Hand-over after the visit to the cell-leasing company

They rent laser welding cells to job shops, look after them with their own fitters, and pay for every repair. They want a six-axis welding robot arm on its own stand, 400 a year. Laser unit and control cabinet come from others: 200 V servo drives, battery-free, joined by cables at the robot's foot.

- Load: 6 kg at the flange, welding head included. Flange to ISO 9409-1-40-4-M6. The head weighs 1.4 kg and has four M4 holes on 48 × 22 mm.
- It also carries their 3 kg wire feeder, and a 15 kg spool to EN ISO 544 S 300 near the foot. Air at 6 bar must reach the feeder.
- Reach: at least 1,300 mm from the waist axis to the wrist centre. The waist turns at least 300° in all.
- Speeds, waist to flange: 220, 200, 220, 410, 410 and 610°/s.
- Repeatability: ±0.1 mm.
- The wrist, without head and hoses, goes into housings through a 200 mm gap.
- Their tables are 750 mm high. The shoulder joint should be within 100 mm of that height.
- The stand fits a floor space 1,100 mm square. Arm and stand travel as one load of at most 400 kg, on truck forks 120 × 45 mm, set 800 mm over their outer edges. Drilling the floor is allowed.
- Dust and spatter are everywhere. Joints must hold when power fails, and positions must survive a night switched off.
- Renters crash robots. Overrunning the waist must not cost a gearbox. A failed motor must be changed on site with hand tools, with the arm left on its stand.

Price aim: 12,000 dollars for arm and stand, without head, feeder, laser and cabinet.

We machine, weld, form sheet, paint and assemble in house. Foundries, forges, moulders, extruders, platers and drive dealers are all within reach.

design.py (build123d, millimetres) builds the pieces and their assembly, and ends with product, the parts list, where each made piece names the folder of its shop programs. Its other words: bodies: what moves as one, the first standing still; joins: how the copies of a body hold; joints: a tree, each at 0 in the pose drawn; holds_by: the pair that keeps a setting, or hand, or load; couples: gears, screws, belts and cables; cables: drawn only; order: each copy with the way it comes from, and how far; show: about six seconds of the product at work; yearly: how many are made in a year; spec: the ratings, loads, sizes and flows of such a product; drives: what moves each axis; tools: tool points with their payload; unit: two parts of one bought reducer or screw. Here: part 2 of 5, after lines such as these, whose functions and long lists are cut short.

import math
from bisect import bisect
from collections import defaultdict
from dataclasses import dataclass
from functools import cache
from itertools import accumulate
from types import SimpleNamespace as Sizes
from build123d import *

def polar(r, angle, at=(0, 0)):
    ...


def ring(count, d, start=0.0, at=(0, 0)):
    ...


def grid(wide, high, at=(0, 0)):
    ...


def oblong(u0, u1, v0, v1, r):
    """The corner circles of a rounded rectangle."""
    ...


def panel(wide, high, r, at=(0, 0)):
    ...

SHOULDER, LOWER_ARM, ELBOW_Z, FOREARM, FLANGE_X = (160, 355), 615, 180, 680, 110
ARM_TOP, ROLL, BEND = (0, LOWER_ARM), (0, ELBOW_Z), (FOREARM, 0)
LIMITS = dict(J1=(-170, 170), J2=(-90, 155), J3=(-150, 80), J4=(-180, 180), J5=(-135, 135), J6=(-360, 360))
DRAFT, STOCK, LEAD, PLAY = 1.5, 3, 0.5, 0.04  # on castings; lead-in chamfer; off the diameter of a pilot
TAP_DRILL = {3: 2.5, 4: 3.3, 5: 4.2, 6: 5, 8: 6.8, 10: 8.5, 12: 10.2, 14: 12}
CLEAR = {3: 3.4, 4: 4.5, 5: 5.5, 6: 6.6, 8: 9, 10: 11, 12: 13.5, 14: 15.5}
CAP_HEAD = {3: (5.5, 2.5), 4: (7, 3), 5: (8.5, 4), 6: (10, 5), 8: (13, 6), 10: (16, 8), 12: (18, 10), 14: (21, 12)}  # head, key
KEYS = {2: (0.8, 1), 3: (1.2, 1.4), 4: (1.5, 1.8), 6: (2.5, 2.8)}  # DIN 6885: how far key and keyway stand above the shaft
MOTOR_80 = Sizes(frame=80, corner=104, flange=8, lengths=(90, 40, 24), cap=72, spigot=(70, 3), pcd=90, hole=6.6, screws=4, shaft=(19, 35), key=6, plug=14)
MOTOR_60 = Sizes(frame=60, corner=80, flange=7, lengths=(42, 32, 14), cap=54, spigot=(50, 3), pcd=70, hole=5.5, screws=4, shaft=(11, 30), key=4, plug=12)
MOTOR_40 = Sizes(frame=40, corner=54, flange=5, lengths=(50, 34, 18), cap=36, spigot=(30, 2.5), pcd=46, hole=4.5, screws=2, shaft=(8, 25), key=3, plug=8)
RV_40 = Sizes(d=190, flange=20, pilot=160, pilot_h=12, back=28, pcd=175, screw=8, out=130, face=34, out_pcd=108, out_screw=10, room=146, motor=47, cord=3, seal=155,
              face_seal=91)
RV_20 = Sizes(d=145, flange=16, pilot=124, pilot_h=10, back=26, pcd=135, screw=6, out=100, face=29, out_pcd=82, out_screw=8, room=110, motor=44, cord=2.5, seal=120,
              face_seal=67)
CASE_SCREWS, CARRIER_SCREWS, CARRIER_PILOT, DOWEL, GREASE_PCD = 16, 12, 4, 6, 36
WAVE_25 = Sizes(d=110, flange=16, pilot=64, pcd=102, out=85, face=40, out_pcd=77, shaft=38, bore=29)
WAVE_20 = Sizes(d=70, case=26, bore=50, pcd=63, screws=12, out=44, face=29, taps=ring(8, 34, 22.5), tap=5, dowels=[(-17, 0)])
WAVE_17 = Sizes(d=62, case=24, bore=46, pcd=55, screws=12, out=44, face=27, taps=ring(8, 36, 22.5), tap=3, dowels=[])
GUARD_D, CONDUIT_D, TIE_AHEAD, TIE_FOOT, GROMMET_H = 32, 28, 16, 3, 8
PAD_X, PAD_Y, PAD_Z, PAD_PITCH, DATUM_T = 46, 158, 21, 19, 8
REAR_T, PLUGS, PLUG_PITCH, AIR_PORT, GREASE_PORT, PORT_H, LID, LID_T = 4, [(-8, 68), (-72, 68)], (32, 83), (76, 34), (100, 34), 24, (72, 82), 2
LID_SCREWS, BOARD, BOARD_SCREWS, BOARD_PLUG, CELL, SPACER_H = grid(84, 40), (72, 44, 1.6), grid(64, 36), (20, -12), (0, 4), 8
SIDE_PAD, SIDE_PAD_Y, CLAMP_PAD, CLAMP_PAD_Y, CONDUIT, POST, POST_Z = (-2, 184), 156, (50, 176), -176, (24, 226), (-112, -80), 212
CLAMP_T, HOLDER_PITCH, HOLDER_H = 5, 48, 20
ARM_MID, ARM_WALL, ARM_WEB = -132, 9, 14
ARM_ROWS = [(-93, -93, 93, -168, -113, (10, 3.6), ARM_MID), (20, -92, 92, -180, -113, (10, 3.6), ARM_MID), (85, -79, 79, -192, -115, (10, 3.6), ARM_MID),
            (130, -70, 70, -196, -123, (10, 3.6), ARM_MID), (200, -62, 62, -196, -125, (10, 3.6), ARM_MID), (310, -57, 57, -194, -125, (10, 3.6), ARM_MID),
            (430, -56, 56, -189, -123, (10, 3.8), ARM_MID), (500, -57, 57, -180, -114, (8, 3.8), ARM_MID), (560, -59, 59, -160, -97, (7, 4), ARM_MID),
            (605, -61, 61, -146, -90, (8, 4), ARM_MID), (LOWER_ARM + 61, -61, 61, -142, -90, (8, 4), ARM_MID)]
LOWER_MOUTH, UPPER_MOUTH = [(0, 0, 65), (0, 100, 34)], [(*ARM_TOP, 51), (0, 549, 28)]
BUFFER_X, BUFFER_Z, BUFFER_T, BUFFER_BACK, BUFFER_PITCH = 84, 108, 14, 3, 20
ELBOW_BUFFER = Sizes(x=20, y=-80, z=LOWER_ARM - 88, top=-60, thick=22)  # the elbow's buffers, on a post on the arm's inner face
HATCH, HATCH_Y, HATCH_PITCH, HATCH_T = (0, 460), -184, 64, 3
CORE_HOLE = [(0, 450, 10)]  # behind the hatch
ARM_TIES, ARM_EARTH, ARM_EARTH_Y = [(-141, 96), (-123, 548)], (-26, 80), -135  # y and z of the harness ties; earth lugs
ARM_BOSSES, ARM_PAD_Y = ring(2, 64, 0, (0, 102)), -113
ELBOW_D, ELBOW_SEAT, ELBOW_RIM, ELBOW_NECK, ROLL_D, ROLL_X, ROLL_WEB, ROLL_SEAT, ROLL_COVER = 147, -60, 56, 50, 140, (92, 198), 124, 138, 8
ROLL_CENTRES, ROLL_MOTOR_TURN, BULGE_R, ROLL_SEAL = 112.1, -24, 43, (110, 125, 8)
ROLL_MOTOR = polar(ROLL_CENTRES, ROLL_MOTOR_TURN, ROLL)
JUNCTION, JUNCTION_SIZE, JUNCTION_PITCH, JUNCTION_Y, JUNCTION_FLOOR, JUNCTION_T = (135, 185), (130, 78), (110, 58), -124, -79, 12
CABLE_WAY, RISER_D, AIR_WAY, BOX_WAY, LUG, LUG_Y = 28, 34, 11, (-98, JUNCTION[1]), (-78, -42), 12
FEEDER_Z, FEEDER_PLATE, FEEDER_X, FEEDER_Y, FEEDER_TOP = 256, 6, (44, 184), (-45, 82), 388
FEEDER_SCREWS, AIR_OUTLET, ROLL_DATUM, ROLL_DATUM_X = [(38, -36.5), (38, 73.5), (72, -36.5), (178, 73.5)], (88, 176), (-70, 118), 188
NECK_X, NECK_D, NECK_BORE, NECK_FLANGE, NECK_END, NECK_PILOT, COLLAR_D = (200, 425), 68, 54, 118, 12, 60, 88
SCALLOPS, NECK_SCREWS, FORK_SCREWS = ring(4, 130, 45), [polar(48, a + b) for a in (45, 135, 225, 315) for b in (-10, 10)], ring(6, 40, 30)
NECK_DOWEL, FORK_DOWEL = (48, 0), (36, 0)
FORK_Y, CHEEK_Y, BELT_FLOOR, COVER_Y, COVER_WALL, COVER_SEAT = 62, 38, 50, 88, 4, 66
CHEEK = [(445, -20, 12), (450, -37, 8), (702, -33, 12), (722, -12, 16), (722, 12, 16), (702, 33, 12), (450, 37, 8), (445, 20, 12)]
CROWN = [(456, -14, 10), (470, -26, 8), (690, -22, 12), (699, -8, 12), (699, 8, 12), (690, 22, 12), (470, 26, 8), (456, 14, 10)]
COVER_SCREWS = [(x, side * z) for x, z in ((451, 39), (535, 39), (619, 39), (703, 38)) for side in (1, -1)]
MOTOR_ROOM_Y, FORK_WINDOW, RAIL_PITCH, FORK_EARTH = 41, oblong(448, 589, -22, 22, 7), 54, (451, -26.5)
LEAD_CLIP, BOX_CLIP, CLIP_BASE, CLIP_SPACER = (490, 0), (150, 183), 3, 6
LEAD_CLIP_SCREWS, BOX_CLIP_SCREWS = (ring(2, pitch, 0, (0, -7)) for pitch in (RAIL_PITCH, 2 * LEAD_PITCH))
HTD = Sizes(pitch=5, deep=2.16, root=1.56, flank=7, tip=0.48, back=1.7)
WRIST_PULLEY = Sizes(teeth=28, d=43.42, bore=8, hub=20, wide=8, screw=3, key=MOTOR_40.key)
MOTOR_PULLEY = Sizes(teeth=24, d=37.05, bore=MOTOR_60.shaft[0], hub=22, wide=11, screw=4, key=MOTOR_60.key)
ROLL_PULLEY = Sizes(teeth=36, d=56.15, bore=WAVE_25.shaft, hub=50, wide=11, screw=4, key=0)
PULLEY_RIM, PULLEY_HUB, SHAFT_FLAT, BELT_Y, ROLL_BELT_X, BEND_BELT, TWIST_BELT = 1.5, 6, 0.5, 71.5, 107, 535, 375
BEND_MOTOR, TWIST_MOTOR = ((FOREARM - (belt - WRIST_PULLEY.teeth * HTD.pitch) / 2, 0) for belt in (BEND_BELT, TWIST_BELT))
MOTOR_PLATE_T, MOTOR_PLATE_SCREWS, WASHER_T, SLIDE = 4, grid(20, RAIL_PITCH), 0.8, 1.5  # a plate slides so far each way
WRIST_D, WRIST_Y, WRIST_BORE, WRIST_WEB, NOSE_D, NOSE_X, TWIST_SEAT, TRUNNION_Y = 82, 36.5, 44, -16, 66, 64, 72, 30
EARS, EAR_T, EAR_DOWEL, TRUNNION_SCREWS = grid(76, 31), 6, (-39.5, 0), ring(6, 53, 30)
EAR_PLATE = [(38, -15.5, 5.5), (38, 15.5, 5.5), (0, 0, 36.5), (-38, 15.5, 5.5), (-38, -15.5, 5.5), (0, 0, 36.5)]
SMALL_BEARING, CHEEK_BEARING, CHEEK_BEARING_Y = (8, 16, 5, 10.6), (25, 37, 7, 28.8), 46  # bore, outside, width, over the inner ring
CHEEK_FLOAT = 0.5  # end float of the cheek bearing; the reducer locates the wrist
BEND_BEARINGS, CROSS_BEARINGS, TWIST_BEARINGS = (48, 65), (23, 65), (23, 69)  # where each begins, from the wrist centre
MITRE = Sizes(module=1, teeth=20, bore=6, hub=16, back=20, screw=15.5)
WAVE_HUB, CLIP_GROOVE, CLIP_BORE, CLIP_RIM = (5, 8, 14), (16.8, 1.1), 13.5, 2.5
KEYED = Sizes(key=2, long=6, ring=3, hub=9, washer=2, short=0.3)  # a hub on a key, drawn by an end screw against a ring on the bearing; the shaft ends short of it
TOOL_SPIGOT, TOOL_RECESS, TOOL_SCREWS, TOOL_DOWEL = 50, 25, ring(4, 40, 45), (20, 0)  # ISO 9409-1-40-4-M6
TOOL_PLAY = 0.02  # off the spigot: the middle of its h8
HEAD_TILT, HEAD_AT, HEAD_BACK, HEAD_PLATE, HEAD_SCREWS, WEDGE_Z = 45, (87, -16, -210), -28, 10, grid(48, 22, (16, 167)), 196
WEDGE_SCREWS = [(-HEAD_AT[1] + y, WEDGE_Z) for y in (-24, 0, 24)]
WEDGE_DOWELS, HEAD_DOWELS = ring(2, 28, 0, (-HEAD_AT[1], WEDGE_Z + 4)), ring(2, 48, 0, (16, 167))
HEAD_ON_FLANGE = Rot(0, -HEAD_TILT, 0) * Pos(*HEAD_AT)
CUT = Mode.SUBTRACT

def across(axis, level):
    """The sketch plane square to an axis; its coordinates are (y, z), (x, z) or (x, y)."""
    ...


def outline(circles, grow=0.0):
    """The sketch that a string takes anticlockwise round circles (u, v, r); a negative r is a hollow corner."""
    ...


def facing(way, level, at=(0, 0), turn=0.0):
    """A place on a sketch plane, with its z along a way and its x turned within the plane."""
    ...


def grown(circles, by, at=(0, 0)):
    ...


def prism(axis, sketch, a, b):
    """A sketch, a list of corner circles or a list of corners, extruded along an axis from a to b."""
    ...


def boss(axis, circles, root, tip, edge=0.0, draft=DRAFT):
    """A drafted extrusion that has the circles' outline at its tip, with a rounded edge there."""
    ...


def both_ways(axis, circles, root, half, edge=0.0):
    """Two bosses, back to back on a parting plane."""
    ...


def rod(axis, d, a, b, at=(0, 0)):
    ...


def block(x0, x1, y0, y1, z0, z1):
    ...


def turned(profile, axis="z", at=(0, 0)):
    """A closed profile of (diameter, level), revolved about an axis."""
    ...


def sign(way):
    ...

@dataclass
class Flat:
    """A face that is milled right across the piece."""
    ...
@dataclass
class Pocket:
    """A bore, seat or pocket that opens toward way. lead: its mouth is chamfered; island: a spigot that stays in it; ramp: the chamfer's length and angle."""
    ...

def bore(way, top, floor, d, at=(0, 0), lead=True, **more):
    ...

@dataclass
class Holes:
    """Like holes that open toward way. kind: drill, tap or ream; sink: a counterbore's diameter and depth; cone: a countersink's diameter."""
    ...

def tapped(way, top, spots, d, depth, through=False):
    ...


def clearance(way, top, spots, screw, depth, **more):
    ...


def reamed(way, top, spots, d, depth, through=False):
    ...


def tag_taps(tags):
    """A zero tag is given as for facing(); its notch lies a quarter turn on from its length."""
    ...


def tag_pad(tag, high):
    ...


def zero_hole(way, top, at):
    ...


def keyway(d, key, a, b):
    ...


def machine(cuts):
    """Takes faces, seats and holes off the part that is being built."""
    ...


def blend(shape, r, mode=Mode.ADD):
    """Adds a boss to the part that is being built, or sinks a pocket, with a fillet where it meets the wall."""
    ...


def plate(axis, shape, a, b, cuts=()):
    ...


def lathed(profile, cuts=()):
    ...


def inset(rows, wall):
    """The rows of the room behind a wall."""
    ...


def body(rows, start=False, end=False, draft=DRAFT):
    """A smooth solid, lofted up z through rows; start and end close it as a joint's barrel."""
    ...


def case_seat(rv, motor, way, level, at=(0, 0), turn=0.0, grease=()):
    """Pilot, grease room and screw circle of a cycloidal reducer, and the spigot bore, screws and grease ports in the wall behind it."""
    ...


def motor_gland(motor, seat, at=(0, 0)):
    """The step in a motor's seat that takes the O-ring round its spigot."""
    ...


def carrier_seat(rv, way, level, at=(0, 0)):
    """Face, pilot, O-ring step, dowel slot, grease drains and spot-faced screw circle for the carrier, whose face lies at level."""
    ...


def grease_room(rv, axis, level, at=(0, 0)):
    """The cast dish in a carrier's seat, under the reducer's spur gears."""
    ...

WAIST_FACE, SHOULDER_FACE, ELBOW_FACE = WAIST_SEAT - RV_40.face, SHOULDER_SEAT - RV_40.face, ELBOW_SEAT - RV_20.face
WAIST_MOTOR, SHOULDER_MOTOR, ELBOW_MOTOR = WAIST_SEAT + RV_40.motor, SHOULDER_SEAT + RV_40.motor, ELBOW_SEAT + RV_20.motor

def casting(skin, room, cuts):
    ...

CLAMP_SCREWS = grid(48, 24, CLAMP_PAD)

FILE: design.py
CLAMP_PLATE_CUTS = [clearance("-y", -CLAMP_T, CLAMP_SCREWS, 6, CLAMP_T), tapped("-y", -CLAMP_T, ring(2, HOLDER_PITCH, 90, CONDUIT), 5, CLAMP_T, True)]


def make_clamp_plate():
    return plate("y", [(20, 160, 5), (80, 160, 5), (80, 194, 5), (32, 252, 6), (16, 252, 6), (16, 200, 6)], -CLAMP_T, 0, CLAMP_PLATE_CUTS)


# ---------------------------------------------------------------- lower arm
HATCH_SCREWS, HATCH_CUTS = ring(2, HATCH_PITCH, 90, HATCH), [clearance("+z", HATCH_T, ring(2, HATCH_PITCH, 90), 5, HATCH_T)]
ARM_CUTS = [*carrier_seat(RV_40, "+y", SHOULDER_FACE), *carrier_seat(RV_20, "+y", ELBOW_FACE, ARM_TOP),
            Pocket("-y", HATCH_Y - 8, HATCH_Y, panel(60, 88, 14, HATCH)), Pocket("-y", ARM_EARTH_Y - STOCK, ARM_EARTH_Y, panel(26, 26, 11, ARM_EARTH)),
            *(Pocket("+y", ARM_MID + 20, ARM_MID - 20, panel(26, 66, 11, (side * (BUFFER_X + 13), BUFFER_Z))) for side in (1, -1)),
            *(Pocket("+y", ELBOW_BUFFER.top, ELBOW_BUFFER.y - 19, panel(26, 46, 11, (side * (ELBOW_BUFFER.x + 13), ELBOW_BUFFER.z))) for side in (1, -1))]
# The arm is clamped for milling on a pad behind each seat, round its grease holes
REST_D, RESTS = 52, [(SHOULDER_FACE - ARM_WEB - 2, (0, 0)), (ELBOW_FACE - ARM_WEB - 2, ARM_TOP)]
ARM_RESTS = [bore("-y", y - STOCK, y, REST_D + 6, at, lead=False) for y, at in RESTS]
BUFFERS = [(way, sign(way) * x, at, turn) for x, at, turn in ((BUFFER_X, (ARM_MID, BUFFER_Z), 0), (ELBOW_BUFFER.x, (ELBOW_BUFFER.y, ELBOW_BUFFER.z), 90)) for way in ("+x", "-x")]
ARM_TAGS = [("+y", ARM_PAD_Y, (0, 107), 0), ("+y", ELBOW_BUFFER.top, (0, ELBOW_BUFFER.z), 180)]
ARM_TAPS = [*(tapped(way, level, ring(2, BUFFER_PITCH, turn + 90, at), 4, 9) for way, level, at, turn in BUFFERS), tapped("-y", HATCH_Y, HATCH_SCREWS, 5, 11),
            *(tapped("-y", y, [(0, z)], 4, 9) for y, z in ARM_TIES), tapped("-y", ARM_EARTH_Y, [ARM_EARTH], 4, 9), tapped("+y", ARM_PAD_Y, ARM_BOSSES, 5, 9), *tag_taps(ARM_TAGS)]


def triangle(x, z, half, high, r=4):
    """Corner circles of a triangle whose tip is high above (or below) the middle of its base."""
    return [(x - half, z, r), (x + half, z, r), (x, z + high, r)][::1 if high > 0 else -1]


ARM_WINDOWS, WINDOW_RIMS = [triangle(0, 182, 11, -22, 5), triangle(0, 472, 8, 16, 6)], (-128, -123)  # each rim is bevelled down to this y


@cache
def arm_skin():
    with BuildPart() as skin:
        add(body(ARM_ROWS, start=True, end=True))
        add(boss("y", [(0, 0, 84)], ARM_MID + 2, SHOULDER_FACE + CARRIER_PILOT + STOCK))
        add(boss("y", [(*ARM_TOP, 57)], ARM_MID + 2, ELBOW_FACE + CARRIER_PILOT + STOCK))
        add([grease_room(RV_40, "y", SHOULDER_FACE), grease_room(RV_20, "y", ELBOW_FACE, ARM_TOP)], mode=CUT)
        add([boss("y", grown(window, -1), y + 12, y - 1, draft=50) for window, y in zip(ARM_WINDOWS, WINDOW_RIMS)], mode=CUT)
        blend(boss("y", panel(56, 84, 12, HATCH), -160, HATCH_Y - STOCK, draft=15), 5)
        for side in (1, -1):
            pad = panel(34, 38, 5, (side * (BUFFER_X + STOCK - 17), BUFFER_Z))
            blend(both_ways("y", pad, ARM_MID, 12, 3), 5)
            blend(boss("y", triangle(side * 30, 122, 13, 28, 3), -110, -127, draft=20), 2, CUT)
        blend(boss("y", panel(2 * (ELBOW_BUFFER.x + STOCK), ELBOW_BUFFER.thick, 3, (0, ELBOW_BUFFER.z)), -120, ELBOW_BUFFER.top), 4)
        add([tag_pad(ARM_TAGS[0], 12), *(boss("y", [(*at, 7)], -125, ARM_PAD_Y) for at in ARM_BOSSES)])
    return skin.part


@cache
def arm_room():
    """The duct for the harness, with a mouth at each joint."""
    rows = inset([(45, -84, 84, -185, -123, (6, 3.6), -146), (130, -68, 68, -196, -126, (6, 3.6), -146),
                  *((*r[:5], (6, r[5][1]), -146) for r in ARM_ROWS[4:8]), (545, -56, 56, -166, -104, (5, 3.6), -140)], ARM_WALL)
    with BuildPart() as room:
        add(body(rows))
        add(boss("y", panel(64, 96, 20, HATCH), HATCH_Y - 8, HATCH_Y + 16, draft=45), mode=CUT)  # the wall is thickened behind the hatch's seat
        # A bead round each mouth, and solid cheeks beside the upper one, carry the torsion
        add([prism("y", grown(LOWER_MOUTH, 14), -215, -174), prism("y", grown(UPPER_MOUTH, 22), -215, -157)], mode=CUT)
        add([prism("y", [(side * 62, 492), (side * 20, 522), (side * 20, 560), (side * 62, 560)], -215, -90) for side in (1, -1)], mode=CUT)
        add(boss("y", LOWER_MOUTH, -215, SHOULDER_FACE - ARM_WEB - 2, 2))
        add([boss("y", UPPER_MOUTH, -215, -122), boss("y", [(*ARM_TOP, 49.5)], -125, ELBOW_FACE - ARM_WEB - 2, 1.2)])
        add([boss("y", [(*at, REST_D / 2)], y + 1, y - STOCK) for y, at in RESTS], mode=CUT)
        add(prism("y", CORE_HOLE, -215, -160))
        add([boss("y", window, -100, -150, draft=3) for window in ARM_WINDOWS])
        add([*(boss("y", [(0, z, 8)], y + 16, y) for y, z in ARM_TIES), boss("y", [(*ARM_EARTH, 6)], -126, ARM_EARTH_Y - STOCK)], mode=CUT)
    return room.part


def make_lower_arm():
    return casting(arm_skin(), arm_room(), ARM_RESTS + ARM_CUTS + ARM_TAPS)


def make_arm_hatch():
    return plate("z", panel(56, 84, 12), 0, HATCH_T, HATCH_CUTS)


# ---------------------------------------------------------------- elbow
BULGE = [(6, 136, 36), (*ROLL_MOTOR, BULGE_R), (6, ELBOW_Z, 56)]
ROLL_COVER_SCREWS = [*(polar(61, a, ROLL) for a in (65, 125, 185, 250)), *(polar(47, a, ROLL_MOTOR) for a in (-90, 0, 90))]
JUNCTION_SCREWS, FEEDER_PAD_SCREWS, BOX_TOP = grid(*JUNCTION_PITCH, JUNCTION), grid(56, 60, (148, 0)), JUNCTION[1] + JUNCTION_SIZE[1] / 2
ELBOW_MOTOR_SEAT = bore("+y", ELBOW_MOTOR + 6, ELBOW_MOTOR, RV_20.room, lead=False)
ELBOW_GLAND = motor_gland(MOTOR_80, ELBOW_MOTOR_SEAT)
ELBOW_EARTH, ELBOW_GREASE, MOTOR_TIE, BOX_PLUGS, BELT_PLUG, BELT_PLUG_Y = (128, 208), (90, 180), (80, 36), [(94, -108), (118, -108)], (110, ROLL_MOTOR[1] - 16), 147
NECK_RIB, CHIN_PLUG, CHIN_PLUG_X = [(92, 18, 4), (104, 64, 5)], (0, -30), 98
ELBOW_TAGS = [("-z", 1 - ELBOW_D / 2, (0, -50), 0)]
ELBOW_TAG_SEAT = Pocket("-z", -ELBOW_D / 2 - STOCK, ELBOW_TAGS[0][1], panel(36, 14, 5, ELBOW_TAGS[0][2]))
ELBOW_HOLES = [tapped("-y", JUNCTION_FLOOR, [ELBOW_EARTH, *((BOX_CLIP[0] + v, BOX_CLIP[1] + u) for u, v in BOX_CLIP_SCREWS)], 4, 9),
               tapped("+y", LUG_Y, [LUG], 8, 12), Holes("+y", LUG_Y, [(-62, -54)], 5, 2 * LUG_Y, through=True),
               tapped("-x", ROLL_WEB, [AIR_OUTLET], 10, 13), tapped("+y", ELBOW_NECK, [MOTOR_TIE], 4, 9), *tag_taps(ELBOW_TAGS),
               zero_hole("-z", ELBOW_Z - ROLL_D / 2, (ROLL_X[1] - 4, 0))]
ELBOW_CASE_SEAT = bore("-y", ELBOW_BUFFER.y - 13, ELBOW_SEAT, ELBOW_D + 9, lead=False)
ROLL_COVER_SEAT = Pocket("-x", ROLL_X[0] - 6, ROLL_X[0], [(6, 136, 40), (*ROLL_MOTOR, 57), (*ROLL, ROLL_D / 2 + 2)])
ROLL_TAPS = [tapped("+x", ROLL_SEAT, ring(12, WAVE_25.pcd, 0, ROLL), 4, ROLL_SEAT - ROLL_WEB, True), tapped("-x", ROLL_X[0], ROLL_COVER_SCREWS, 5, 14)]

ELBOW_CUTS = [ELBOW_CASE_SEAT, *case_seat(RV_20, MOTOR_80, "-y", ELBOW_SEAT, grease=ELBOW_GREASE),
              Flat("-y", JUNCTION_Y), tapped("-y", JUNCTION_Y, JUNCTION_SCREWS, 5, 12), Pocket("-y", JUNCTION_FLOOR - 4, JUNCTION_FLOOR, oblong(96, 180, 156, 214, 9)),
              Flat("+x", ROLL_X[1]), bore("+x", ROLL_X[1], ROLL_X[1] - ROLL_SEAL[2], ROLL_SEAL[1], ROLL),
              bore("+x", ROLL_X[1] - ROLL_SEAL[2], ROLL_SEAT, WAVE_25.d + 6, ROLL, lead=False),
              bore("+x", ROLL_SEAT, ROLL_WEB, WAVE_25.pilot, ROLL, through=True), tapped("+x", ROLL_X[1], [AIR_OUTLET], 10, 13),
              Holes("+x", ROLL_X[1], [AIR_OUTLET], TAP_DRILL[10], ROLL_X[1] - ROLL_WEB, through=True),
              Pocket("+x", ROLL_DATUM_X + STOCK, ROLL_DATUM_X, panel(26, 46, 5, ROLL_DATUM)), tapped("+x", ROLL_DATUM_X, ring(2, PAD_PITCH, 90, ROLL_DATUM), 6, 14),
              Flat("+z", FEEDER_Z), tapped("+z", FEEDER_Z, FEEDER_PAD_SCREWS, 6, 12),
              *(bore("+z", BOX_TOP + STOCK, BOX_TOP, 12, at, lead=False) for at in BOX_PLUGS), tapped("+z", BOX_TOP, BOX_PLUGS, 6, 10, True),
              bore("+y", BELT_PLUG_Y + 12, BELT_PLUG_Y, 14, BELT_PLUG, lead=False), tapped("+y", BELT_PLUG_Y, [BELT_PLUG], 6, 18, True),
              bore("+x", CHIN_PLUG_X + 18, CHIN_PLUG_X, 18, CHIN_PLUG, lead=False), tapped("+x", CHIN_PLUG_X, [CHIN_PLUG], 10, 11)]


def elbow_stop(side, limit):
    """The lug that one of the elbow's buffers meets, three degrees past a soft limit."""
    face = ELBOW_BUFFER.x + BUFFER_T + 5
    corners = [(face, -60), (face, -88), (face + 22, -70), (face + 10, -52)]
    return [(*polar(math.hypot(u, v), math.degrees(math.atan2(v, side * u)) + limit + 3 * side), 5) for u, v in corners][::side]


@cache
def elbow_skin():
    x0, x1 = ROLL_X[0] - STOCK, ROLL_X[1] + STOCK
    neck = [(8, 0, 62), (66, 0, 52), (140, 80, 32), (160, 150, 26), (124, 150, 26), (66, 92, -26)]
    with BuildPart() as skin:
        add(turned([(0, ELBOW_SEAT - STOCK), (ELBOW_D, ELBOW_SEAT - STOCK), (ELBOW_D + 3, 0), (ELBOW_D, ELBOW_RIM), (0, ELBOW_RIM)], "y"))
        fillet(skin.edges().sort_by(Axis.Y)[-1], 4)
        blend(boss("y", neck, 0, ELBOW_NECK, 20) + boss("y", neck, 0, -ELBOW_NECK, 8), 3)
        blend(both_ways("y", oblong(-72, 14, 20, 85, 4), 0, 46, 2), 3)
        blend(both_ways("y", [(-32, -50, 16), (-50, -76, 8)], 0, 34, 3), 4)
        add([both_ways("y", [(-56, -30, 14), (*LUG, 8), (-62, -54, 6)], 0, LUG_Y, 2), both_ways("y", oblong(-79, -64, -5, 9, 4), 0, 7, 3)])
        blend(boss("y", NECK_RIB, ELBOW_NECK - 3, ELBOW_NECK + 3, 1, 20), 2)
        blend(rod("x", ROLL_D, x0, x1, ROLL), 4)
        blend(boss("x", BULGE, x0, 172, 30), 2)
        blend([boss("x", [(*at, 7)], x0, 124, 5) for at in ROLL_COVER_SCREWS[4:]], 3)
        add(boss("y", [(*BELT_PLUG, 5.5)], BELT_PLUG_Y - 12, BELT_PLUG_Y + STOCK))
        blend(boss("x", [(*AIR_OUTLET, 13), (44, 186, 22)], 150, x1), 2)
        blend(boss("x", oblong(ROLL_DATUM[0] - 10, -30, ROLL_DATUM[1] - 19, ROLL_DATUM[1] + 19, 4), 160, ROLL_DATUM_X - 1), 2)
        add(prism("x", panel(18, 36, 4, ROLL_DATUM), 170, ROLL_DATUM_X + STOCK))
        blend(boss("z", oblong(108, 188, -40, 40, 8), 215, FEEDER_Z + STOCK), 6)
        add(boss("y", panel(*JUNCTION_SIZE, 12, JUNCTION), -74, JUNCTION_Y - STOCK))
        add(boss("y", panel(86, 70, 10, (141, JUNCTION[1])), -40, -80))
        add([boss("y", elbow_stop(side, limit), 0, ELBOW_BUFFER.y - 12, 2) for side, limit in zip((-1, 1), LIMITS["J3"])])
    return skin.part


@cache
def elbow_room():
    """Motor recess, belt room, hollow of the neck, and junction box with its cable way."""
    with BuildPart() as room:
        add(boss("y", panel(JUNCTION_SIZE[0] - 16, JUNCTION_SIZE[1] - 16, 6, JUNCTION), JUNCTION_Y - 20, -81, 3))
        add([rod("y", 16, JUNCTION_Y - 30, -70, at) for at in JUNCTION_SCREWS], mode=CUT)
        add(rod("x", RISER_D, 50, 100, BOX_WAY))
        add(boss("y", [(0, 0, 60)], ELBOW_RIM + 20, ELBOW_MOTOR + STOCK, 4))
        add(boss("x", [(*ROLL, 55), (*ROLL_MOTOR, 33)], 70, ROLL_WEB, 1.5, 0.5))
        add(prism("y", [(100, 20, 14), (146, 84, 12), (60, 88, 8), (60, 84, 8), (78, 60, -14)], -38, 34))
    return room.part


def make_elbow_housing():
    return casting(elbow_skin(), elbow_room(), [*ELBOW_CUTS, ELBOW_MOTOR_SEAT, ELBOW_GLAND, ELBOW_TAG_SEAT, ROLL_COVER_SEAT, *ROLL_TAPS, *ELBOW_HOLES])


def on_belt(ahead, aside, at=ROLL):
    """A place measured along the roll belt, toward its motor."""
    return polar(aside, ROLL_MOTOR_TURN + 90, polar(ahead, ROLL_MOTOR_TURN, at))


# The motor's plate slides on slots to tension the belt, whose spans lie open until the cover goes on
ROLL_TIE, SLEEVE_CLIP = (-42, ELBOW_Z), (-4, 240)
SLOT_WASHER = Sizes(bore=5.3, d=15, thick=2)  # DIN 7349: it bridges the slot, and bears on the plate with 50 MPa
ROLL_COVER_CUTS = [clearance("-x", -ROLL_COVER, ROLL_COVER_SCREWS[:4], 5, ROLL_COVER), Holes("-x", -ROLL_COVER, [ROLL], CABLE_WAY, ROLL_COVER, through=True),
                   tapped("-x", -ROLL_COVER, [ROLL_TIE], 4, ROLL_COVER, True), tapped("-x", -ROLL_COVER, [SLEEVE_CLIP], 6, ROLL_COVER, True)]
ROLL_PLATE_CUTS = [tapped("-x", -ROLL_COVER, ring(4, MOTOR_60.pcd, 45, ROLL_MOTOR), 5, ROLL_COVER, True),
                   Holes("-x", -ROLL_COVER, [ROLL_MOTOR], MOTOR_60.spigot[0] + 0.3, ROLL_COVER, through=True), Holes("-x", -ROLL_COVER, [AIR_OUTLET], AIR_WAY, ROLL_COVER, through=True),
                   *(Pocket("-x", -ROLL_COVER, 0, [(*on_belt(way * SLIDE, 0, at), 3) for way in (-1, 1)], through=True) for at in ROLL_COVER_SCREWS[4:])]
JUNCTION_COVER, JUNCTION_EDGE, JUNCTION_HOLLOW = panel(*JUNCTION_SIZE, 12), 7, 7
GLAND = Sizes(d=37, pitch=25.4 / 16, inner=-8, flange=JUNCTION_HOLLOW - JUNCTION_T, outer=6, nut=4)  # Pg 29 of DIN 40430; levels from the cover's face
JUNCTION_COVER_CUTS = [clearance("+z", JUNCTION_T, grid(*JUNCTION_PITCH), 5, JUNCTION_T, sink=(10, 6)), bore("+z", JUNCTION_T, 0, GLAND.d + 0.5, through=True),
                       Pocket("-z", 0, JUNCTION_HOLLOW, panel(92, 60, 10))]
HUB_X, TUBE_D = ROLL_SEAT + WAVE_25.face, 27
HUB_H = NECK_X[0] - HUB_X
ROLL_HUB = [(TUBE_D, 0), (WAVE_25.out, 0), (WAVE_25.out, -2.5), (WAVE_25.out + 1, -3), (ROLL_SEAL[0] - 1, -3), (ROLL_SEAL[0], -2.5), (ROLL_SEAL[0], HUB_H - 1.5),
            (ROLL_SEAL[0] - 1.5, HUB_H), (NECK_PILOT - PLAY, HUB_H), (NECK_PILOT - PLAY, HUB_H + 2.5), (NECK_PILOT - 1, HUB_H + 3), (TUBE_D + 1, HUB_H + 3), (TUBE_D, HUB_H + 2.5)]
ROLL_HUB_CUTS = [clearance("+z", HUB_H, ring(12, WAVE_25.out_pcd, 15), 4, HUB_H, sink=(8, 12)), tapped("+z", HUB_H, NECK_SCREWS, 5, 15), Holes("+z", HUB_H, [NECK_DOWEL], 4, 6, "ream")]
CABLE_TUBE = [(22, -116), (TUBE_D - 1.5, -116), (TUBE_D - 0.5, -115), (TUBE_D - 0.5, -26), (TUBE_D + 0.08, -24), (TUBE_D + 0.08, 0), (NECK_PILOT - 1.5, 0),
              (NECK_PILOT - 1.5, 3), (25, 3), (22, 1.5)]


def make_roll_cover():
    return plate("x", [(*ROLL, ROLL_D / 2), (6, 136, 37), (*on_belt(68, -62), 3), (*on_belt(68, 53.5), 3)], -ROLL_COVER, 0, ROLL_COVER_CUTS)


def make_roll_motor_plate():
    ears = [(*at, SLOT_WASHER.d / 2 + SLIDE) for at in ROLL_COVER_SCREWS[4:]]
    shape = [(*on_belt(75.5, 53), 3), (*on_belt(75.5, -60), 3), ears[0], (*ROLL_MOTOR, 46), ears[1], (*ROLL_MOTOR, 46)]
    return plate("x", shape, -ROLL_COVER, 0, ROLL_PLATE_CUTS)


def make_junction_cover():
    with BuildPart() as cover:
        add(prism("z", JUNCTION_COVER, 0, JUNCTION_T))
        chamfer(cover.edges().group_by(Axis.Z)[-1], JUNCTION_EDGE)
        machine(JUNCTION_COVER_CUTS)
    return cover.part


def make_roll_hub():
    return lathed(ROLL_HUB, ROLL_HUB_CUTS)


def make_cable_tube():
    return lathed(CABLE_TUBE)  # keeps the wrist's cable off the fast hollow shaft; the neck traps its flange


FEEDER_PLATE_CUTS = [clearance("+z", FEEDER_PLATE, FEEDER_PAD_SCREWS, 6, FEEDER_PLATE, cone=13.6), clearance("+z", FEEDER_PLATE, FEEDER_SCREWS, 5, FEEDER_PLATE)]


def make_feeder_plate():
    return plate("z", oblong(FEEDER_X[0] - 14, FEEDER_X[1] + 8, *FEEDER_Y, 3), 0, FEEDER_PLATE, FEEDER_PLATE_CUTS)


# ---------------------------------------------------------------- forearm
SCALLOP_SEATS = [bore("+x", NECK_X[0] + NECK_END + 6, NECK_X[0] + NECK_END, 50, at, lead=False) for at in SCALLOPS]
NECK_FLOOR = bore("-x", NECK_X[1] - NECK_END - STOCK, NECK_X[1] - NECK_END, 50, lead=False)
NECK_CUTS = [Flat("-x", NECK_X[0]), bore("-x", NECK_X[0], NECK_X[0] + 6.3, NECK_PILOT), clearance("-x", NECK_X[0], NECK_SCREWS, 5, NECK_END + STOCK),
             Holes("-x", NECK_X[0], [NECK_DOWEL], 4, 6, "ream"), Flat("+x", NECK_X[1] + 3), bore("+x", NECK_X[1] + 3, NECK_X[1], COLLAR_D + 22, island=NECK_PILOT - PLAY),
             bore("+x", NECK_X[1] + 3, NECK_X[1] - NECK_END - STOCK, 26, through=True), clearance("+x", NECK_X[1] + 3, FORK_SCREWS, 5, NECK_END + 3),
             Holes("+x", NECK_X[1], [FORK_DOWEL], 4, 6, "ream")]
NECK_ZERO = zero_hole("-z", -NECK_FLANGE / 2, (NECK_X[0] + 6, 0))


@cache
def neck_skin():
    x0, x1 = NECK_X[0] - STOCK, NECK_X[1] + 3 + STOCK
    with BuildPart() as skin:
        with BuildSketch() as profile:
            Polygon((x0, 0), (x1, 0), (x1, COLLAR_D / 2), (404, COLLAR_D / 2), (396, NECK_D / 2), (304, NECK_D / 2), (252, 55), (214, NECK_FLANGE / 2),
                    (x0, NECK_FLANGE / 2), align=None)
            fillet(profile.vertices().filter_by_position(Axis.X, 250, 310), 50)
            fillet(profile.vertices().filter_by_position(Axis.X, 390, 410), 5)
        revolve(axis=Axis.X)
        add([prism("x", [(u, v, 26), (1.5 * u, 1.5 * v, 51)], NECK_X[0] + NECK_END + STOCK, 300) for u, v in SCALLOPS], mode=CUT)
    return skin.part


def neck_room():
    return rod("x", NECK_BORE, NECK_X[0] - 20, NECK_FLOOR.top)


def make_forearm_neck():
    return casting(neck_skin(), neck_room(), [*NECK_CUTS, *SCALLOP_SEATS, NECK_FLOOR, NECK_ZERO])


def cheek_cuts(way, motor):
    """Cover face, belt room, window and seats of one cheek."""
    face, floor = sign(way) * FORK_Y, sign(way) * BELT_FLOOR
    return [Flat(way, face), Pocket(way, face, floor, oblong(443, FOREARM, -33, 33, 11)), Pocket(way, face, floor, grown(EAR_PLATE, 1, BEND)),
            Pocket(way, floor, sign(way) * (MOTOR_ROOM_Y - 4), FORK_WINDOW, through=True),
            tapped(way, face, COVER_SCREWS, 5, 10), tapped(way, floor, [(FOREARM + u, v) for u, v in EARS], 4, BELT_FLOOR - CHEEK_Y, True),
            tapped(way, floor, [(motor[0] + u, v) for u, v in MOTOR_PLATE_SCREWS], 4, BELT_FLOOR - MOTOR_ROOM_Y, True)]


FORK_CUTS = [*cheek_cuts("+y", TWIST_MOTOR), *cheek_cuts("-y", BEND_MOTOR),
             *(bore(way, sign(way) * BELT_FLOOR, sign(way) * CHEEK_Y, WAVE_20.d, BEND, through=True) for way in ("+y", "-y")),
             Flat("-x", NECK_X[1]), bore("-x", NECK_X[1], NECK_X[1] + 3, NECK_PILOT), tapped("-x", NECK_X[1] + 3, FORK_SCREWS, 5, 12),
             Holes("-x", NECK_X[1], [FORK_DOWEL], 4, 6, "ream"), reamed("-y", -BELT_FLOOR, [(FOREARM + EAR_DOWEL[0], 0)], 4, 6),
             tapped("+y", BELT_FLOOR, [(LEAD_CLIP[0] - v, u) for u, v in LEAD_CLIP_SCREWS], 4, BELT_FLOOR - MOTOR_ROOM_Y, True),
             tapped("-y", -BELT_FLOOR, [FORK_EARTH], 4, BELT_FLOOR - MOTOR_ROOM_Y, True)]
FORK_TAGS = [("+z", 44, (FOREARM, CHEEK_Y + 5), 180)]
FORK_TAG_SEAT = Pocket("+z", 47, FORK_TAGS[0][1], panel(26, 18, 4, (FOREARM, CHEEK_Y + 1)))
FORK_GAP = [(608, 0, -10), (574, -54, 3), (760, -54, 3), (760, 54, 3), (574, 54, 3)]


@cache
def fork_skin():
    with BuildPart() as skin:
        add([boss("y", CHEEK, 0, side * (FORK_Y + STOCK), draft=1.1) for side in (1, -1)])
        blend(boss("x", panel(COLLAR_D, COLLAR_D - 2, 26), 455, NECK_X[1] - STOCK), 4)
    return skin.part


@cache
def fork_room():
    """The gap between the cheeks, and the motors' room with a window to each side and the cable way to the neck."""
    with BuildPart() as room:
        add(prism("y", [(452, -32, 6), (566, -32, 6), (598, -6, 6), (598, 6, 6), (566, 32, 6), (452, 32, 6)], -MOTOR_ROOM_Y, MOTOR_ROOM_Y))
        fillet(room.edges().filter_by(Axis.Y, reverse=True), 4)
        add(prism("y", grown(FORK_WINDOW, -STOCK), -FORK_Y - 20, FORK_Y + 20))
        add(rod("x", CABLE_WAY, NECK_X[1] - 20, 455))
        add(prism("y", FORK_GAP, -CHEEK_Y, CHEEK_Y))
    return room.part


def make_fork():
    return casting(fork_skin(), fork_room(), [*FORK_CUTS, FORK_TAG_SEAT, *tag_taps(FORK_TAGS)])


COVER_CUTS = [Flat("-y", FORK_Y), clearance("-y", FORK_Y, COVER_SCREWS, 5, COVER_SEAT - FORK_Y),
              bore("-y", COVER_Y - COVER_WALL, COVER_Y - COVER_WALL + 1, WRIST_PULLEY.hub + 5, BEND, lead=False),  # clears the pulley's hub
              *(Pocket("+y", COVER_Y, COVER_SEAT, [(x, z, 5), (x, z + math.copysign(8, z), 7)]) for x, z in COVER_SCREWS)]


def cover_skin(wall=0.0):
    """The fork cover's faceted outside or, with a wall, its inside."""
    levels = [(FORK_Y - STOCK - bool(wall), CHEEK, 0.1 - wall), (FORK_Y + 8 - wall / 2, CHEEK, -0.4 - wall), (COVER_Y - wall, CROWN, -0.7 * wall)]
    return Solid.make_loft([across("y", y) * outline(circles, grow).outer_wire() for y, circles, grow in levels], ruled=True)


def cover_room():
    return cover_skin(COVER_WALL).cut(*(boss("y", [(x, z, 7.5), (x, z + math.copysign(8, z), 10)], COVER_Y, FORK_Y - 6) for x, z in COVER_SCREWS))


def make_fork_cover():
    return casting(cover_skin(), cover_room(), COVER_CUTS)


MOTOR_PLATE_CUTS = [Holes("+z", MOTOR_PLATE_T, [(0, 0)], MOTOR_40.spigot[0] + 0.3, MOTOR_PLATE_T, through=True),
                    tapped("+z", MOTOR_PLATE_T, ring(2, MOTOR_40.pcd, 45), 4, MOTOR_PLATE_T, True),
                    *(Pocket("+z", MOTOR_PLATE_T, 0, [(u - SLIDE, v, 2.25), (u + SLIDE, v, 2.25)]) for u, v in MOTOR_PLATE_SCREWS)]


def make_motor_plate():
    return plate("z", panel(44, 65, 4), 0, MOTOR_PLATE_T, MOTOR_PLATE_CUTS)  # its slots tension the belt


def pulley_profile(p):
    """Teeth about z = 0 with a lead-in for the belt, then the rim that guides it, then the hub."""
    end, rim, hub = -p.wide / 2, p.wide / 2 + PULLEY_RIM, p.wide / 2 + PULLEY_RIM + PULLEY_HUB
    return [(p.bore, end + LEAD), (p.bore + 1, end), (p.d - 2, end), (p.d, end + 1), (p.d, -end), (p.d + 5, -end), (p.d + 5, rim), (p.hub, rim), (p.hub, hub),
            (p.bore + 1, hub), (p.bore, hub - LEAD)]


# The pulleys on the bend axis are hollowed, so that the outer bearing stands nearly under the belt.
BELL = BEND_BEARINGS[1] + SMALL_BEARING[2] + KEYED.ring - BELT_Y
INPUT_PULLEY = [(8, BELL + LEAD), (8.6, BELL), (26, BELL), (26, -WRIST_PULLEY.wide / 2), *pulley_profile(WRIST_PULLEY)[2:8],
                (WRIST_PULLEY.hub, BELL + KEYED.hub), (8.6, BELL + KEYED.hub), (8, BELL + KEYED.hub - LEAD)]


def pulley_screw(p):
    return tapped("+x", p.hub / 2, [(0, p.wide / 2 + PULLEY_RIM + PULLEY_HUB / 2)], p.screw, (p.hub - p.bore) / 2 + 1, True)


def groove(p):
    """A groove on the x axis, from rim to rim, as (x, y, radius of the arc that ends there): tip, flank, root, flank, tip."""
    root = (p.d / 2 - HTD.deep + HTD.root, 0)
    angle = HTD.flank + math.degrees(math.asin((HTD.root + HTD.tip - root[0] * math.sin(math.radians(HTD.flank))) / (p.d / 2 - HTD.tip)))
    tip = polar(p.d / 2 - HTD.tip, angle)
    (x0, y0), (x1, y1), (x2, y2) = polar(p.d / 2, angle), polar(HTD.tip, HTD.flank - 90, tip), polar(HTD.root, HTD.flank + 90, root)
    return [(x0, y0, 0), (x1, y1, -HTD.tip), (x2, y2, 0), (p.d / 2 - HTD.deep, 0, HTD.root), (x2, -y2, HTD.root), (x1, -y1, 0), (x0, -y0, -HTD.tip)]


def toothed(p, profile, key, cuts=()):
    path = groove(p)
    with BuildPart() as wheel:
        add(turned(profile))
        with BuildSketch(mode=Mode.PRIVATE) as gap:
            with BuildLine():
                for (*a, _), (*b, r) in zip(path, path[1:]):
                    RadiusArc(tuple(a), tuple(b), -r) if r else Line(tuple(a), tuple(b))
                Polyline(path[-1][:2], (p.d / 2 + 1, 0), path[0][:2])
            make_face()
        with PolarLocations(0, p.teeth):
            add(prism("z", gap.face(), -p.wide / 2, p.wide / 2), mode=CUT)
        if key:
            add(keyway(p.bore, key, -20, 20), mode=CUT)
        machine(cuts)
    return wheel.part


def pulley(p):
    return toothed(p, pulley_profile(p), p.key, [pulley_screw(p)])


def make_input_pulley():
    return toothed(WRIST_PULLEY, INPUT_PULLEY, KEYED.key)


def make_wrist_pulley():
    return pulley(WRIST_PULLEY)


def make_motor_pulley():
    return pulley(MOTOR_PULLEY)


def make_roll_pulley():
    return pulley(ROLL_PULLEY)


# ---------------------------------------------------------------- wrist
def case_screws(w):
    return ring(w.screws, w.pcd, 180 / w.screws)


BEND_FACE = WAVE_20.face - BELT_FLOOR
WRIST_PLUG, WRIST_TAGS = (46, 0), [("+z", 42, (0, WRIST_Y - 5), 0)]
WRIST_CUTS = [Flat("+y", WRIST_Y), bore("+y", WRIST_Y, TRUNNION_Y, 64, lead=False), bore("+y", TRUNNION_Y, WRIST_WEB, WRIST_BORE), tapped("+y", TRUNNION_Y, TRUNNION_SCREWS, 4, 9),
              Flat("-y", -WRIST_Y), bore("-y", -WRIST_Y, BEND_FACE - 2, WAVE_20.d + 2, lead=False), bore("-y", BEND_FACE - 2, BEND_FACE, WAVE_20.out),
              clearance("-y", BEND_FACE, WAVE_20.taps, WAVE_20.tap, WRIST_WEB - BEND_FACE), reamed("-y", BEND_FACE, WAVE_20.dowels, 4, WRIST_WEB - BEND_FACE, True),
              Flat("+z", WRIST_TAGS[0][1]), *tag_taps(WRIST_TAGS), Flat("+x", NOSE_X), bore("+x", NOSE_X, 40, 30),
              bore("+x", 40, 16, 25, lead=False), tapped("+x", NOSE_X, case_screws(WAVE_17), 3, 9),
              bore("+z", NOSE_D / 2 + 1, NOSE_D / 2 - 2, 14, WRIST_PLUG, lead=False), tapped("+z", NOSE_D / 2 - 2, [WRIST_PLUG], 6, 18, True)]


@cache
def wrist_skin():
    with BuildPart() as skin:
        add([boss("y", [(0, 0, WRIST_D / 2 - 1)], 0, side * (WRIST_Y + STOCK)) for side in (1, -1)])
        blend(rod("x", NOSE_D, 0, NOSE_X + STOCK), 4)
        add(boss("y", oblong(-11, 11, 30, WRIST_TAGS[0][1] + 2, 2), 0, WRIST_Y + STOCK))
    return skin.part


def make_wrist_body():
    with BuildPart() as wrist:
        add(wrist_skin())
        machine(WRIST_CUTS)
    return wrist.part


# Housings and shafts have z along their axis
def mouth(bearings):
    return bearings[1] + SMALL_BEARING[2] + CLIP_RIM


def bearing_bore(bearings):
    """From the mouth inward: lead-in, groove to DIN 472 for the spiral ring, seat for two 688 bearings, shoulder."""
    d, clip, start, end = SMALL_BEARING[1], bearings[1] + SMALL_BEARING[2], bearings[0] - 2, mouth(bearings)
    return [(d + 1, end), (d, end - LEAD), (d, clip + CLIP_GROOVE[1]), (CLIP_GROOVE[0], clip + CLIP_GROOVE[1]), (CLIP_GROOVE[0], clip), (d, clip), (d, bearings[0]),
            (13, bearings[0]), (13, start)]


def pilot(d, start, end, play=PLAY):
    """A spigot with its lead-in at start."""
    return [(d - 1, start), (d - play, start + math.copysign(LEAD, end - start)), (d - play, end)]


EAR_TOP, CHEEK_SHOULDER = BELT_FLOOR + EAR_T, CHEEK_BEARING_Y + CHEEK_BEARING[2] + CHEEK_FLOAT
JOURNAL, CHEEK_JOURNAL = SMALL_BEARING[0] + 0.006, CHEEK_BEARING[0] + 0.01  # ground to k5
BEND_HOUSING = [*pilot(WAVE_20.bore, BEND_BEARINGS[0] - 2, BELT_FLOOR), (94, BELT_FLOOR), (94, EAR_TOP), (24, EAR_TOP), (24, mouth(BEND_BEARINGS)), *bearing_bore(BEND_BEARINGS)]
BEARING_SEAT = [*pilot(WAVE_20.d, 43, BELT_FLOOR), (94, BELT_FLOOR), (94, EAR_TOP), (33, EAR_TOP), (33, CHEEK_SHOULDER),
                (CHEEK_BEARING[1], CHEEK_SHOULDER), (CHEEK_BEARING[1], 43 + LEAD), (CHEEK_BEARING[1] + 1, 43)]
TRUNNION = [(22, 21), (22, 24), *pilot(WRIST_BORE, 24, TRUNNION_Y), (62, TRUNNION_Y), (62, TRUNNION_Y + 5), (28, TRUNNION_Y + 5), (28, CHEEK_BEARING_Y),
            (CHEEK_JOURNAL, CHEEK_BEARING_Y), (CHEEK_JOURNAL, 53), (24, 54), (24, mouth(CROSS_BEARINGS)), *bearing_bore(CROSS_BEARINGS)]
TWIST_HOUSING = [(22, 21), (22, 52), *pilot(30, 52, NOSE_X), (NOSE_D, NOSE_X), (NOSE_D, TWIST_SEAT - 1), (NOSE_D - 2, TWIST_SEAT),
                 *pilot(WAVE_17.bore, mouth(TWIST_BEARINGS), TWIST_SEAT)[::-1], *bearing_bore(TWIST_BEARINGS)]
EAR_CUTS = [clearance("+z", EAR_TOP, EARS, 4, EAR_T)]
BEND_HOUSING_CUTS = [*EAR_CUTS, tapped("+z", EAR_TOP, case_screws(WAVE_20), 3, EAR_T, True), reamed("+z", EAR_TOP, [EAR_DOWEL], 4, EAR_T, True)]
TRUNNION_CUTS = [clearance("+z", TRUNNION_Y + 5, TRUNNION_SCREWS, 4, 5)]
TWIST_HOUSING_CUTS = [clearance("+z", TWIST_SEAT, case_screws(WAVE_17), 3, TWIST_SEAT - NOSE_X), zero_hole("+y", NOSE_D / 2, (0, (NOSE_X + TWIST_SEAT) / 2))]


def eared(profile, cuts):
    with BuildPart() as housing:
        add(turned(profile))
        add(prism("z", EAR_PLATE, 0, 100), mode=Mode.INTERSECT)
        machine(cuts)
    return housing.part


def make_bend_housing():
    return eared(BEND_HOUSING, BEND_HOUSING_CUTS)


def make_bearing_seat():
    return eared(BEARING_SEAT, EAR_CUTS)


def make_trunnion():
    return lathed(TRUNNION, TRUNNION_CUTS)


def make_twist_housing():
    return lathed(TWIST_HOUSING, TWIST_HOUSING_CUTS)


def shaft_profile(d, start, bearings, end):
    """A seat of diameter d for a hub, two k5 journals with a collar between them, and a second seat."""
    collar, past = bearings[0] + SMALL_BEARING[2], bearings[1] + SMALL_BEARING[2]
    step = [(d - 0.02, MITRE.back), (7.4, MITRE.back), (JOURNAL, MITRE.back + LEAD)] if d < 8 else [(7.98, bearings[0] - LEAD), (JOURNAL, bearings[0])]
    return [(0, start), (d - 1, start), (d - 0.02, start + LEAD), *step, (JOURNAL, collar), (10, collar), (10, bearings[1]), (JOURNAL, bearings[1]),
            (JOURNAL, past), (7.98, past + LEAD), (7.98, end - LEAD), (7, end), (0, end)]

def keyseat(d, at):
    ends = [(0, at + way * (KEYED.long - KEYED.key) / 2, KEYED.key / 2) for way in (-1, 1)]
    return Pocket("+x", d / 2, d / 2 + KEYS[KEYED.key][0] - KEYED.key, ends)


def hub_seat(way, bearings):
    """Where the hub beyond a shaft's inner (-z) or outer (+z) bearing begins."""
    return bearings[1] + SMALL_BEARING[2] + KEYED.ring if way == "+z" else bearings[0] - KEYED.ring


def wrist_shaft(bearings, mitre=False):
    """Profile and cuts of a shaft with a keyed hub at each end; a mitre gear is the inner one, against a shoulder."""
    ends = {way: hub_seat(way, bearings) + sign(way) * (KEYED.hub - KEYED.short) for way in (("+z",) if mitre else ("+z", "-z"))}
    cuts = [cut for way, end in ends.items() for cut in (keyseat(8, hub_seat(way, bearings) + sign(way) * KEYED.hub / 2), tapped(way, end, [(0, 0)], 3, 7))]
    if mitre:
        return shaft_profile(MITRE.bore, 9, bearings, ends["+z"]), [*cuts, keyseat(MITRE.bore, MITRE.screw)]
    return shaft_profile(8, ends["-z"], bearings, ends["+z"]), cuts


BEND_SHAFT, CROSS_SHAFT, TWIST_SHAFT = wrist_shaft(BEND_BEARINGS), wrist_shaft(CROSS_BEARINGS, True), wrist_shaft(TWIST_BEARINGS, True)


def make_bend_shaft():
    return lathed(*BEND_SHAFT)


def make_cross_shaft():
    return lathed(*CROSS_SHAFT)


def make_twist_shaft():
    return lathed(*TWIST_SHAFT)


TOOL_T = FLANGE_X - TWIST_SEAT - WAVE_17.face
TOOL_FLANGE = [(10, -TOOL_T - 2), *pilot(20, -TOOL_T - 2, -TOOL_T), (56, -TOOL_T), (56, -6), *pilot(TOOL_SPIGOT, 0, -6, TOOL_PLAY)[::-1], (TOOL_RECESS + 1, 0), (TOOL_RECESS, -LEAD),
               (TOOL_RECESS, -6), (10, -6)]
TOOL_FLANGE_CUTS = [tapped("+z", 0, TOOL_SCREWS, 6, TOOL_T, True), Holes("+z", 0, [TOOL_DOWEL], DOWEL, TOOL_T, "ream", True), clearance("+z", 0, WAVE_17.taps, 3, TOOL_T, sink=(6, 4))]
TOOL_ZERO = zero_hole("+y", 28, (0, -8.5))


def make_tool_flange():
    return lathed(TOOL_FLANGE, [*TOOL_FLANGE_CUTS, TOOL_ZERO])


# ---------------------------------------------------------------- head adapter
def on_flange(x, z):
    point = (HEAD_ON_FLANGE * Pos(x, 0, z)).position
    return point.X, point.Z


WEDGE_FACE, WEDGE_W, WEDGE_SEAT = HEAD_BACK - HEAD_PLATE, 60, 7
WEDGE = [(-3, -30), (2, -30), on_flange(WEDGE_FACE, WEDGE_Z - 9), on_flange(WEDGE_FACE, WEDGE_Z + 9), (-3, on_flange(WEDGE_FACE, WEDGE_Z + 9)[1])]
WEDGE_CUTS = [bore("-x", -3, 0, TOOL_SPIGOT), Holes("-x", 0, [TOOL_DOWEL], DOWEL, 8.5, "ream"), clearance("-x", 0, TOOL_SCREWS, 6, WEDGE_SEAT),
              *(bore("+x", 51, WEDGE_SEAT, 11, at, lead=False) for at in TOOL_SCREWS)]
WEDGE_HOLES = [tapped("+x", WEDGE_FACE, WEDGE_SCREWS, 5, 10), Holes("+x", WEDGE_FACE, WEDGE_DOWELS, 4, 5.5, "ream", chip_room=0, point=118)]
HEAD_PLATE_SHAPE = oblong(-16, 48, 149, 206, 3)
HEAD_PLATE_CUTS = [clearance("+x", HEAD_BACK, WEDGE_SCREWS, 5, HEAD_PLATE, sink=(10, 6)), clearance("+x", HEAD_BACK, HEAD_SCREWS, 4, HEAD_PLATE),
                   reamed("+x", HEAD_BACK, WEDGE_DOWELS + HEAD_DOWELS, 4, HEAD_PLATE, True)]


def make_head_wedge():
    with BuildPart() as wedge:
        add(prism("y", WEDGE, -WEDGE_W / 2, WEDGE_W / 2))
        machine(WEDGE_CUTS)
        add([HEAD_ON_FLANGE * hole for cut in WEDGE_HOLES for hole in cut.shapes()], mode=CUT)
    return wedge.part


def make_head_plate():
    return plate("x", HEAD_PLATE_SHAPE, WEDGE_FACE, HEAD_BACK, HEAD_PLATE_CUTS)


# ---------------------------------------------------------------- bought: standard parts
def key_socket(across_flats, a, b):
    return prism("z", ring(6, across_flats / math.cos(math.pi / 6)), a, b)


def cap_screw(d, length):
    head, key = CAP_HEAD[d]
    tip = min(0.12 * d, 0.6)
    with BuildPart() as screw:
        add(turned([(0, -length), (d - 2 * tip, -length), (d, tip - length), (d, 0), (head, 0), (head, 0.9 * d), (0.9 * head, d), (0, d)]))
        add(key_socket(key, 0.45 * d, d), mode=CUT)
    return screw.part


def countersunk_screw(d, length):
    with BuildPart() as screw:
        add(turned([(0, -length), (0.8 * d, -length), (d, 0.1 * d - length), (d, -0.62 * d), (2.24 * d, 0), (0, 0)]))
        add(key_socket({3: 2, 4: 2.5, 6: 4}[d], -0.42 * d, 0), mode=CUT)
    return screw.part


def button_screw(d, length):
    with BuildPart() as screw:
        add(turned([(0, -length), (0.76 * d, -length), (d, 0.12 * d - length), (d, 0), (1.9 * d, 0), (1.9 * d, 0.1 * d), (1.5 * d, 0.36 * d), (0.85 * d, 0.55 * d), (0, 0.55 * d)]))
        add(key_socket(2 * d / 3, 0.2 * d, d), mode=CUT)
    return screw.part


def screw_head(d):
    """What shows of a screw in a bought unit."""
    with BuildPart() as head:
        add(turned([(0, 0), (1.9 * d, 0), (1.9 * d, 0.3 * d), (1.4 * d, 0.6 * d), (0, 0.6 * d)]))
        add(key_socket(2 * d / 3, 0.25 * d, d), mode=CUT)
    return head.part


def make_key():
    return plate("x", keyseat(8, 0).circles, 0, KEYED.key)


def make_end_washer():
    return lathed([(3.4, 0), (12, 0), (12, KEYED.washer), (6.72, KEYED.washer), (3.4, KEYED.washer - 1.66)])


def set_screw(d, length):
    with BuildPart() as screw:
        add(turned([(0, -length), (0.76 * d, -length), (d, 0.12 * d - length), (d, 0), (0, 0)]))
        add(key_socket(d / 2, -2, 0), mode=CUT)
    return screw.part


def dowel(d, length):
    return lathed([(0, 0), (0.8 * d, 0), (d, 0.1 * d), (d, length - 0.1 * d), (0.8 * d, length), (0, length)])


def bush(inner, outer, a, b):
    return lathed([(inner, a), (outer, a), (outer, b), (inner, b)])


def raceway(bearing, play=0.0):
    d, wide = bearing[3] + play, bearing[2]
    return [(d, 0), (d, wide / 2 - 1), (d + 0.8, wide / 2), (d, wide / 2 + 1), (d, wide)]


def inner_ring(bearing):
    return lathed([(bearing[0], 0), *raceway(bearing), (bearing[0], bearing[2])])


def outer_ring(bearing):
    return lathed([(bearing[1], 0), *raceway(bearing, 0.1), (bearing[1], bearing[2])])


def o_ring(d, cord):
    with BuildPart() as seal:
        Torus((d + cord) / 2, cord / 2)
    return seal.part


def make_circlip():
    """A spiral ring of two turns. It has no lugs, so it clears the turning spacer; a notch takes the pick that winds it out"""
    with BuildPart() as clip:
        add(bush(CLIP_BORE, CLIP_GROOVE[0], 0, 1))
        add([block(0, 10, -3, -1, 0, 0.5), block(0, 10, 1, 3, 0.5, 1), rod("z", 1.6, 0.5, 1, polar(CLIP_GROOVE[0] / 2, 35))], mode=CUT)
    return clip.part


def make_lip_seal():
    shaft, outside, wide = ROLL_SEAL
    return lathed([(outside, 0), (outside, wide), (shaft + 1, wide), (shaft, 3), (shaft, 2), (shaft + 2, 1), (shaft + 5, 1), (shaft + 5, wide - 2), (outside - 4, wide - 2), (outside - 4, 0)])


def make_lifting_eye():
    with BuildPart() as eye:
        add(turned([(0, -17), (9, -17), (10, -16.5), (10, 0), (25, 0), (25, 3), (16, 9), (0, 9)]))
        with Locations(facing("+x", 0, (0, 24))):
            Torus(17.5, 5)
    return eye.part


def make_spacer():
    return bush(3, 4.2, 0, SPACER_H)


def make_port_nut():
    return plate("z", ring(6, 20.8), 0, 6, [Holes("+z", 6, [(0, 0)], 12, 6, through=True)])


def fitting(thread, length, nipple, nose, mouth):
    """A hexagon with a thread and a tube's nipple under it, and a nose above."""
    tail = [(0, -length - nipple), (6, -length - nipple), (6.6, -length)] if nipple else [(0, -length)]
    with BuildPart() as piece:
        add(turned([*tail, (thread, -length), (thread, 0), (13, 0), *nose, (0, nose[-1][1])]))
        add(key_socket(15, 0, 5))
        machine([Holes("+z", PORT_H, [(0, 0)], 5, PORT_H + length + nipple, through=True), mouth])
    return piece.part


AIR_MOUTH, GREASE_MOUTH = Holes("+z", PORT_H, [(0, 0)], 8, 14, through=True), tapped("+z", PORT_H, [(0, 0)], 8, 10)


def make_air_port():
    return fitting(12, 20, 6, [(13, 20), (9, 20), (9, 22), (12, 22), (12, PORT_H)], AIR_MOUTH)


def make_grease_port():
    """No air coupling goes on its plain nose. A screw plug shuts it, and is out only while the grease is changed"""
    return fitting(12, 20, 6, [(13, PORT_H)], GREASE_MOUTH)


def make_air_outlet():
    with BuildPart() as outlet:
        add(fitting(10, 10, 0, [(13, 20)], AIR_MOUTH))
        add(make_release_collar(), mode=CUT)
    return outlet.part


def make_release_collar():
    return lathed([(8, 15), (11, 15), (11, 17), (10, 17), (10, 22), (13, 22), (13, PORT_H), (8, PORT_H)])


def make_tube_nut():
    return plate("z", ring(6, 16.2), 0, 13, [Holes("-z", 0, [(0, 0)], 8.2, 13, through=True, sink=(12, 8))])


def push_in(thread, length):
    return lathed([(5, -length), (thread, -length), (thread, 2), (13, 2), (13, 20), (8, 20), (8, 5), (5, 5)])


def make_port_cap():
    return lathed([(12.6, 10), (15, 10), (14, 44), (10, 48), (0, 48), (0, 46), (12, 43), (12.6, 26)])


def make_washer():
    return bush(4.3, 9, 0, WASHER_T)


def make_buffer():
    """Its screws are sunk in the steel back, under the whole depth of the pad."""
    spots = ring(2, BUFFER_PITCH, 90)
    return plate("z", panel(20, 36, 5), 0, BUFFER_T, [Holes("+z", BUFFER_T, spots, 9.2, BUFFER_T - BUFFER_BACK, through=True), clearance("+z", BUFFER_BACK, spots, 4, BUFFER_BACK, cone=9)])


def make_conduit_holder():
    with BuildPart() as holder:
        add(prism("z", panel(HOLDER_PITCH + 12, 24, 3), 0, 5))
        add(prism("y", [(-17, 2, 2), (17, 2, 2), (0, HOLDER_H, 19.4)], -12, 12))
        add(rod("y", CONDUIT_D, -12, 12, (0, HOLDER_H)), mode=CUT)
        machine([clearance("+z", 5, ring(2, HOLDER_PITCH), 5, 5)])
    return holder.part


def make_cable_clip():
    with BuildPart() as clip:
        add([block(-8, 24, -8, 8, 0, 2), rod("y", 32, -8, 8, (24, 17))])
        add([rod("y", 28, -8, 8, (24, 17)), rod("z", CLEAR[6], 0, 2)], mode=CUT)
    return clip.part


def cable_tie(t):
    a, b = TIE_AHEAD - 4, TIE_AHEAD + 4
    with BuildPart() as tie:
        add([prism("z", oblong(-7, b, -7, 7, 2), 0, TIE_FOOT), block(a, b, -4, 4, TIE_FOOT, t.high), rod("x", t.d + 1.8, a, b, (0, t.high))])
        add(rod("x", t.d - 0.1, a, b, (0, t.high)), mode=CUT)
        machine([clearance("+z", TIE_FOOT, [(0, 0)], 4, TIE_FOOT, cone=9)])
    return tie.part


# ---------------------------------------------------------------- bought: connectors
HOOD_W, HOOD_SEAT, HOOD_GASKET, HOOK_T, HOOK_PIVOT, HOOK_PIN = 43, 28, 3, 1.5, (18, 16), (18, 37)


def make_socket_housing():
    with BuildPart() as housing:
        add([prism("z", panel(HOOD_W, 93, 4), 0, 5), prism("z", panel(HOOD_W, 73, 5), 5, HOOD_SEAT - HOOD_GASKET), prism("z", panel(34, 62, 3), -12, 0)])
        machine([clearance("+z", 5, grid(*PLUG_PITCH), 4, 5)])
    return housing.part
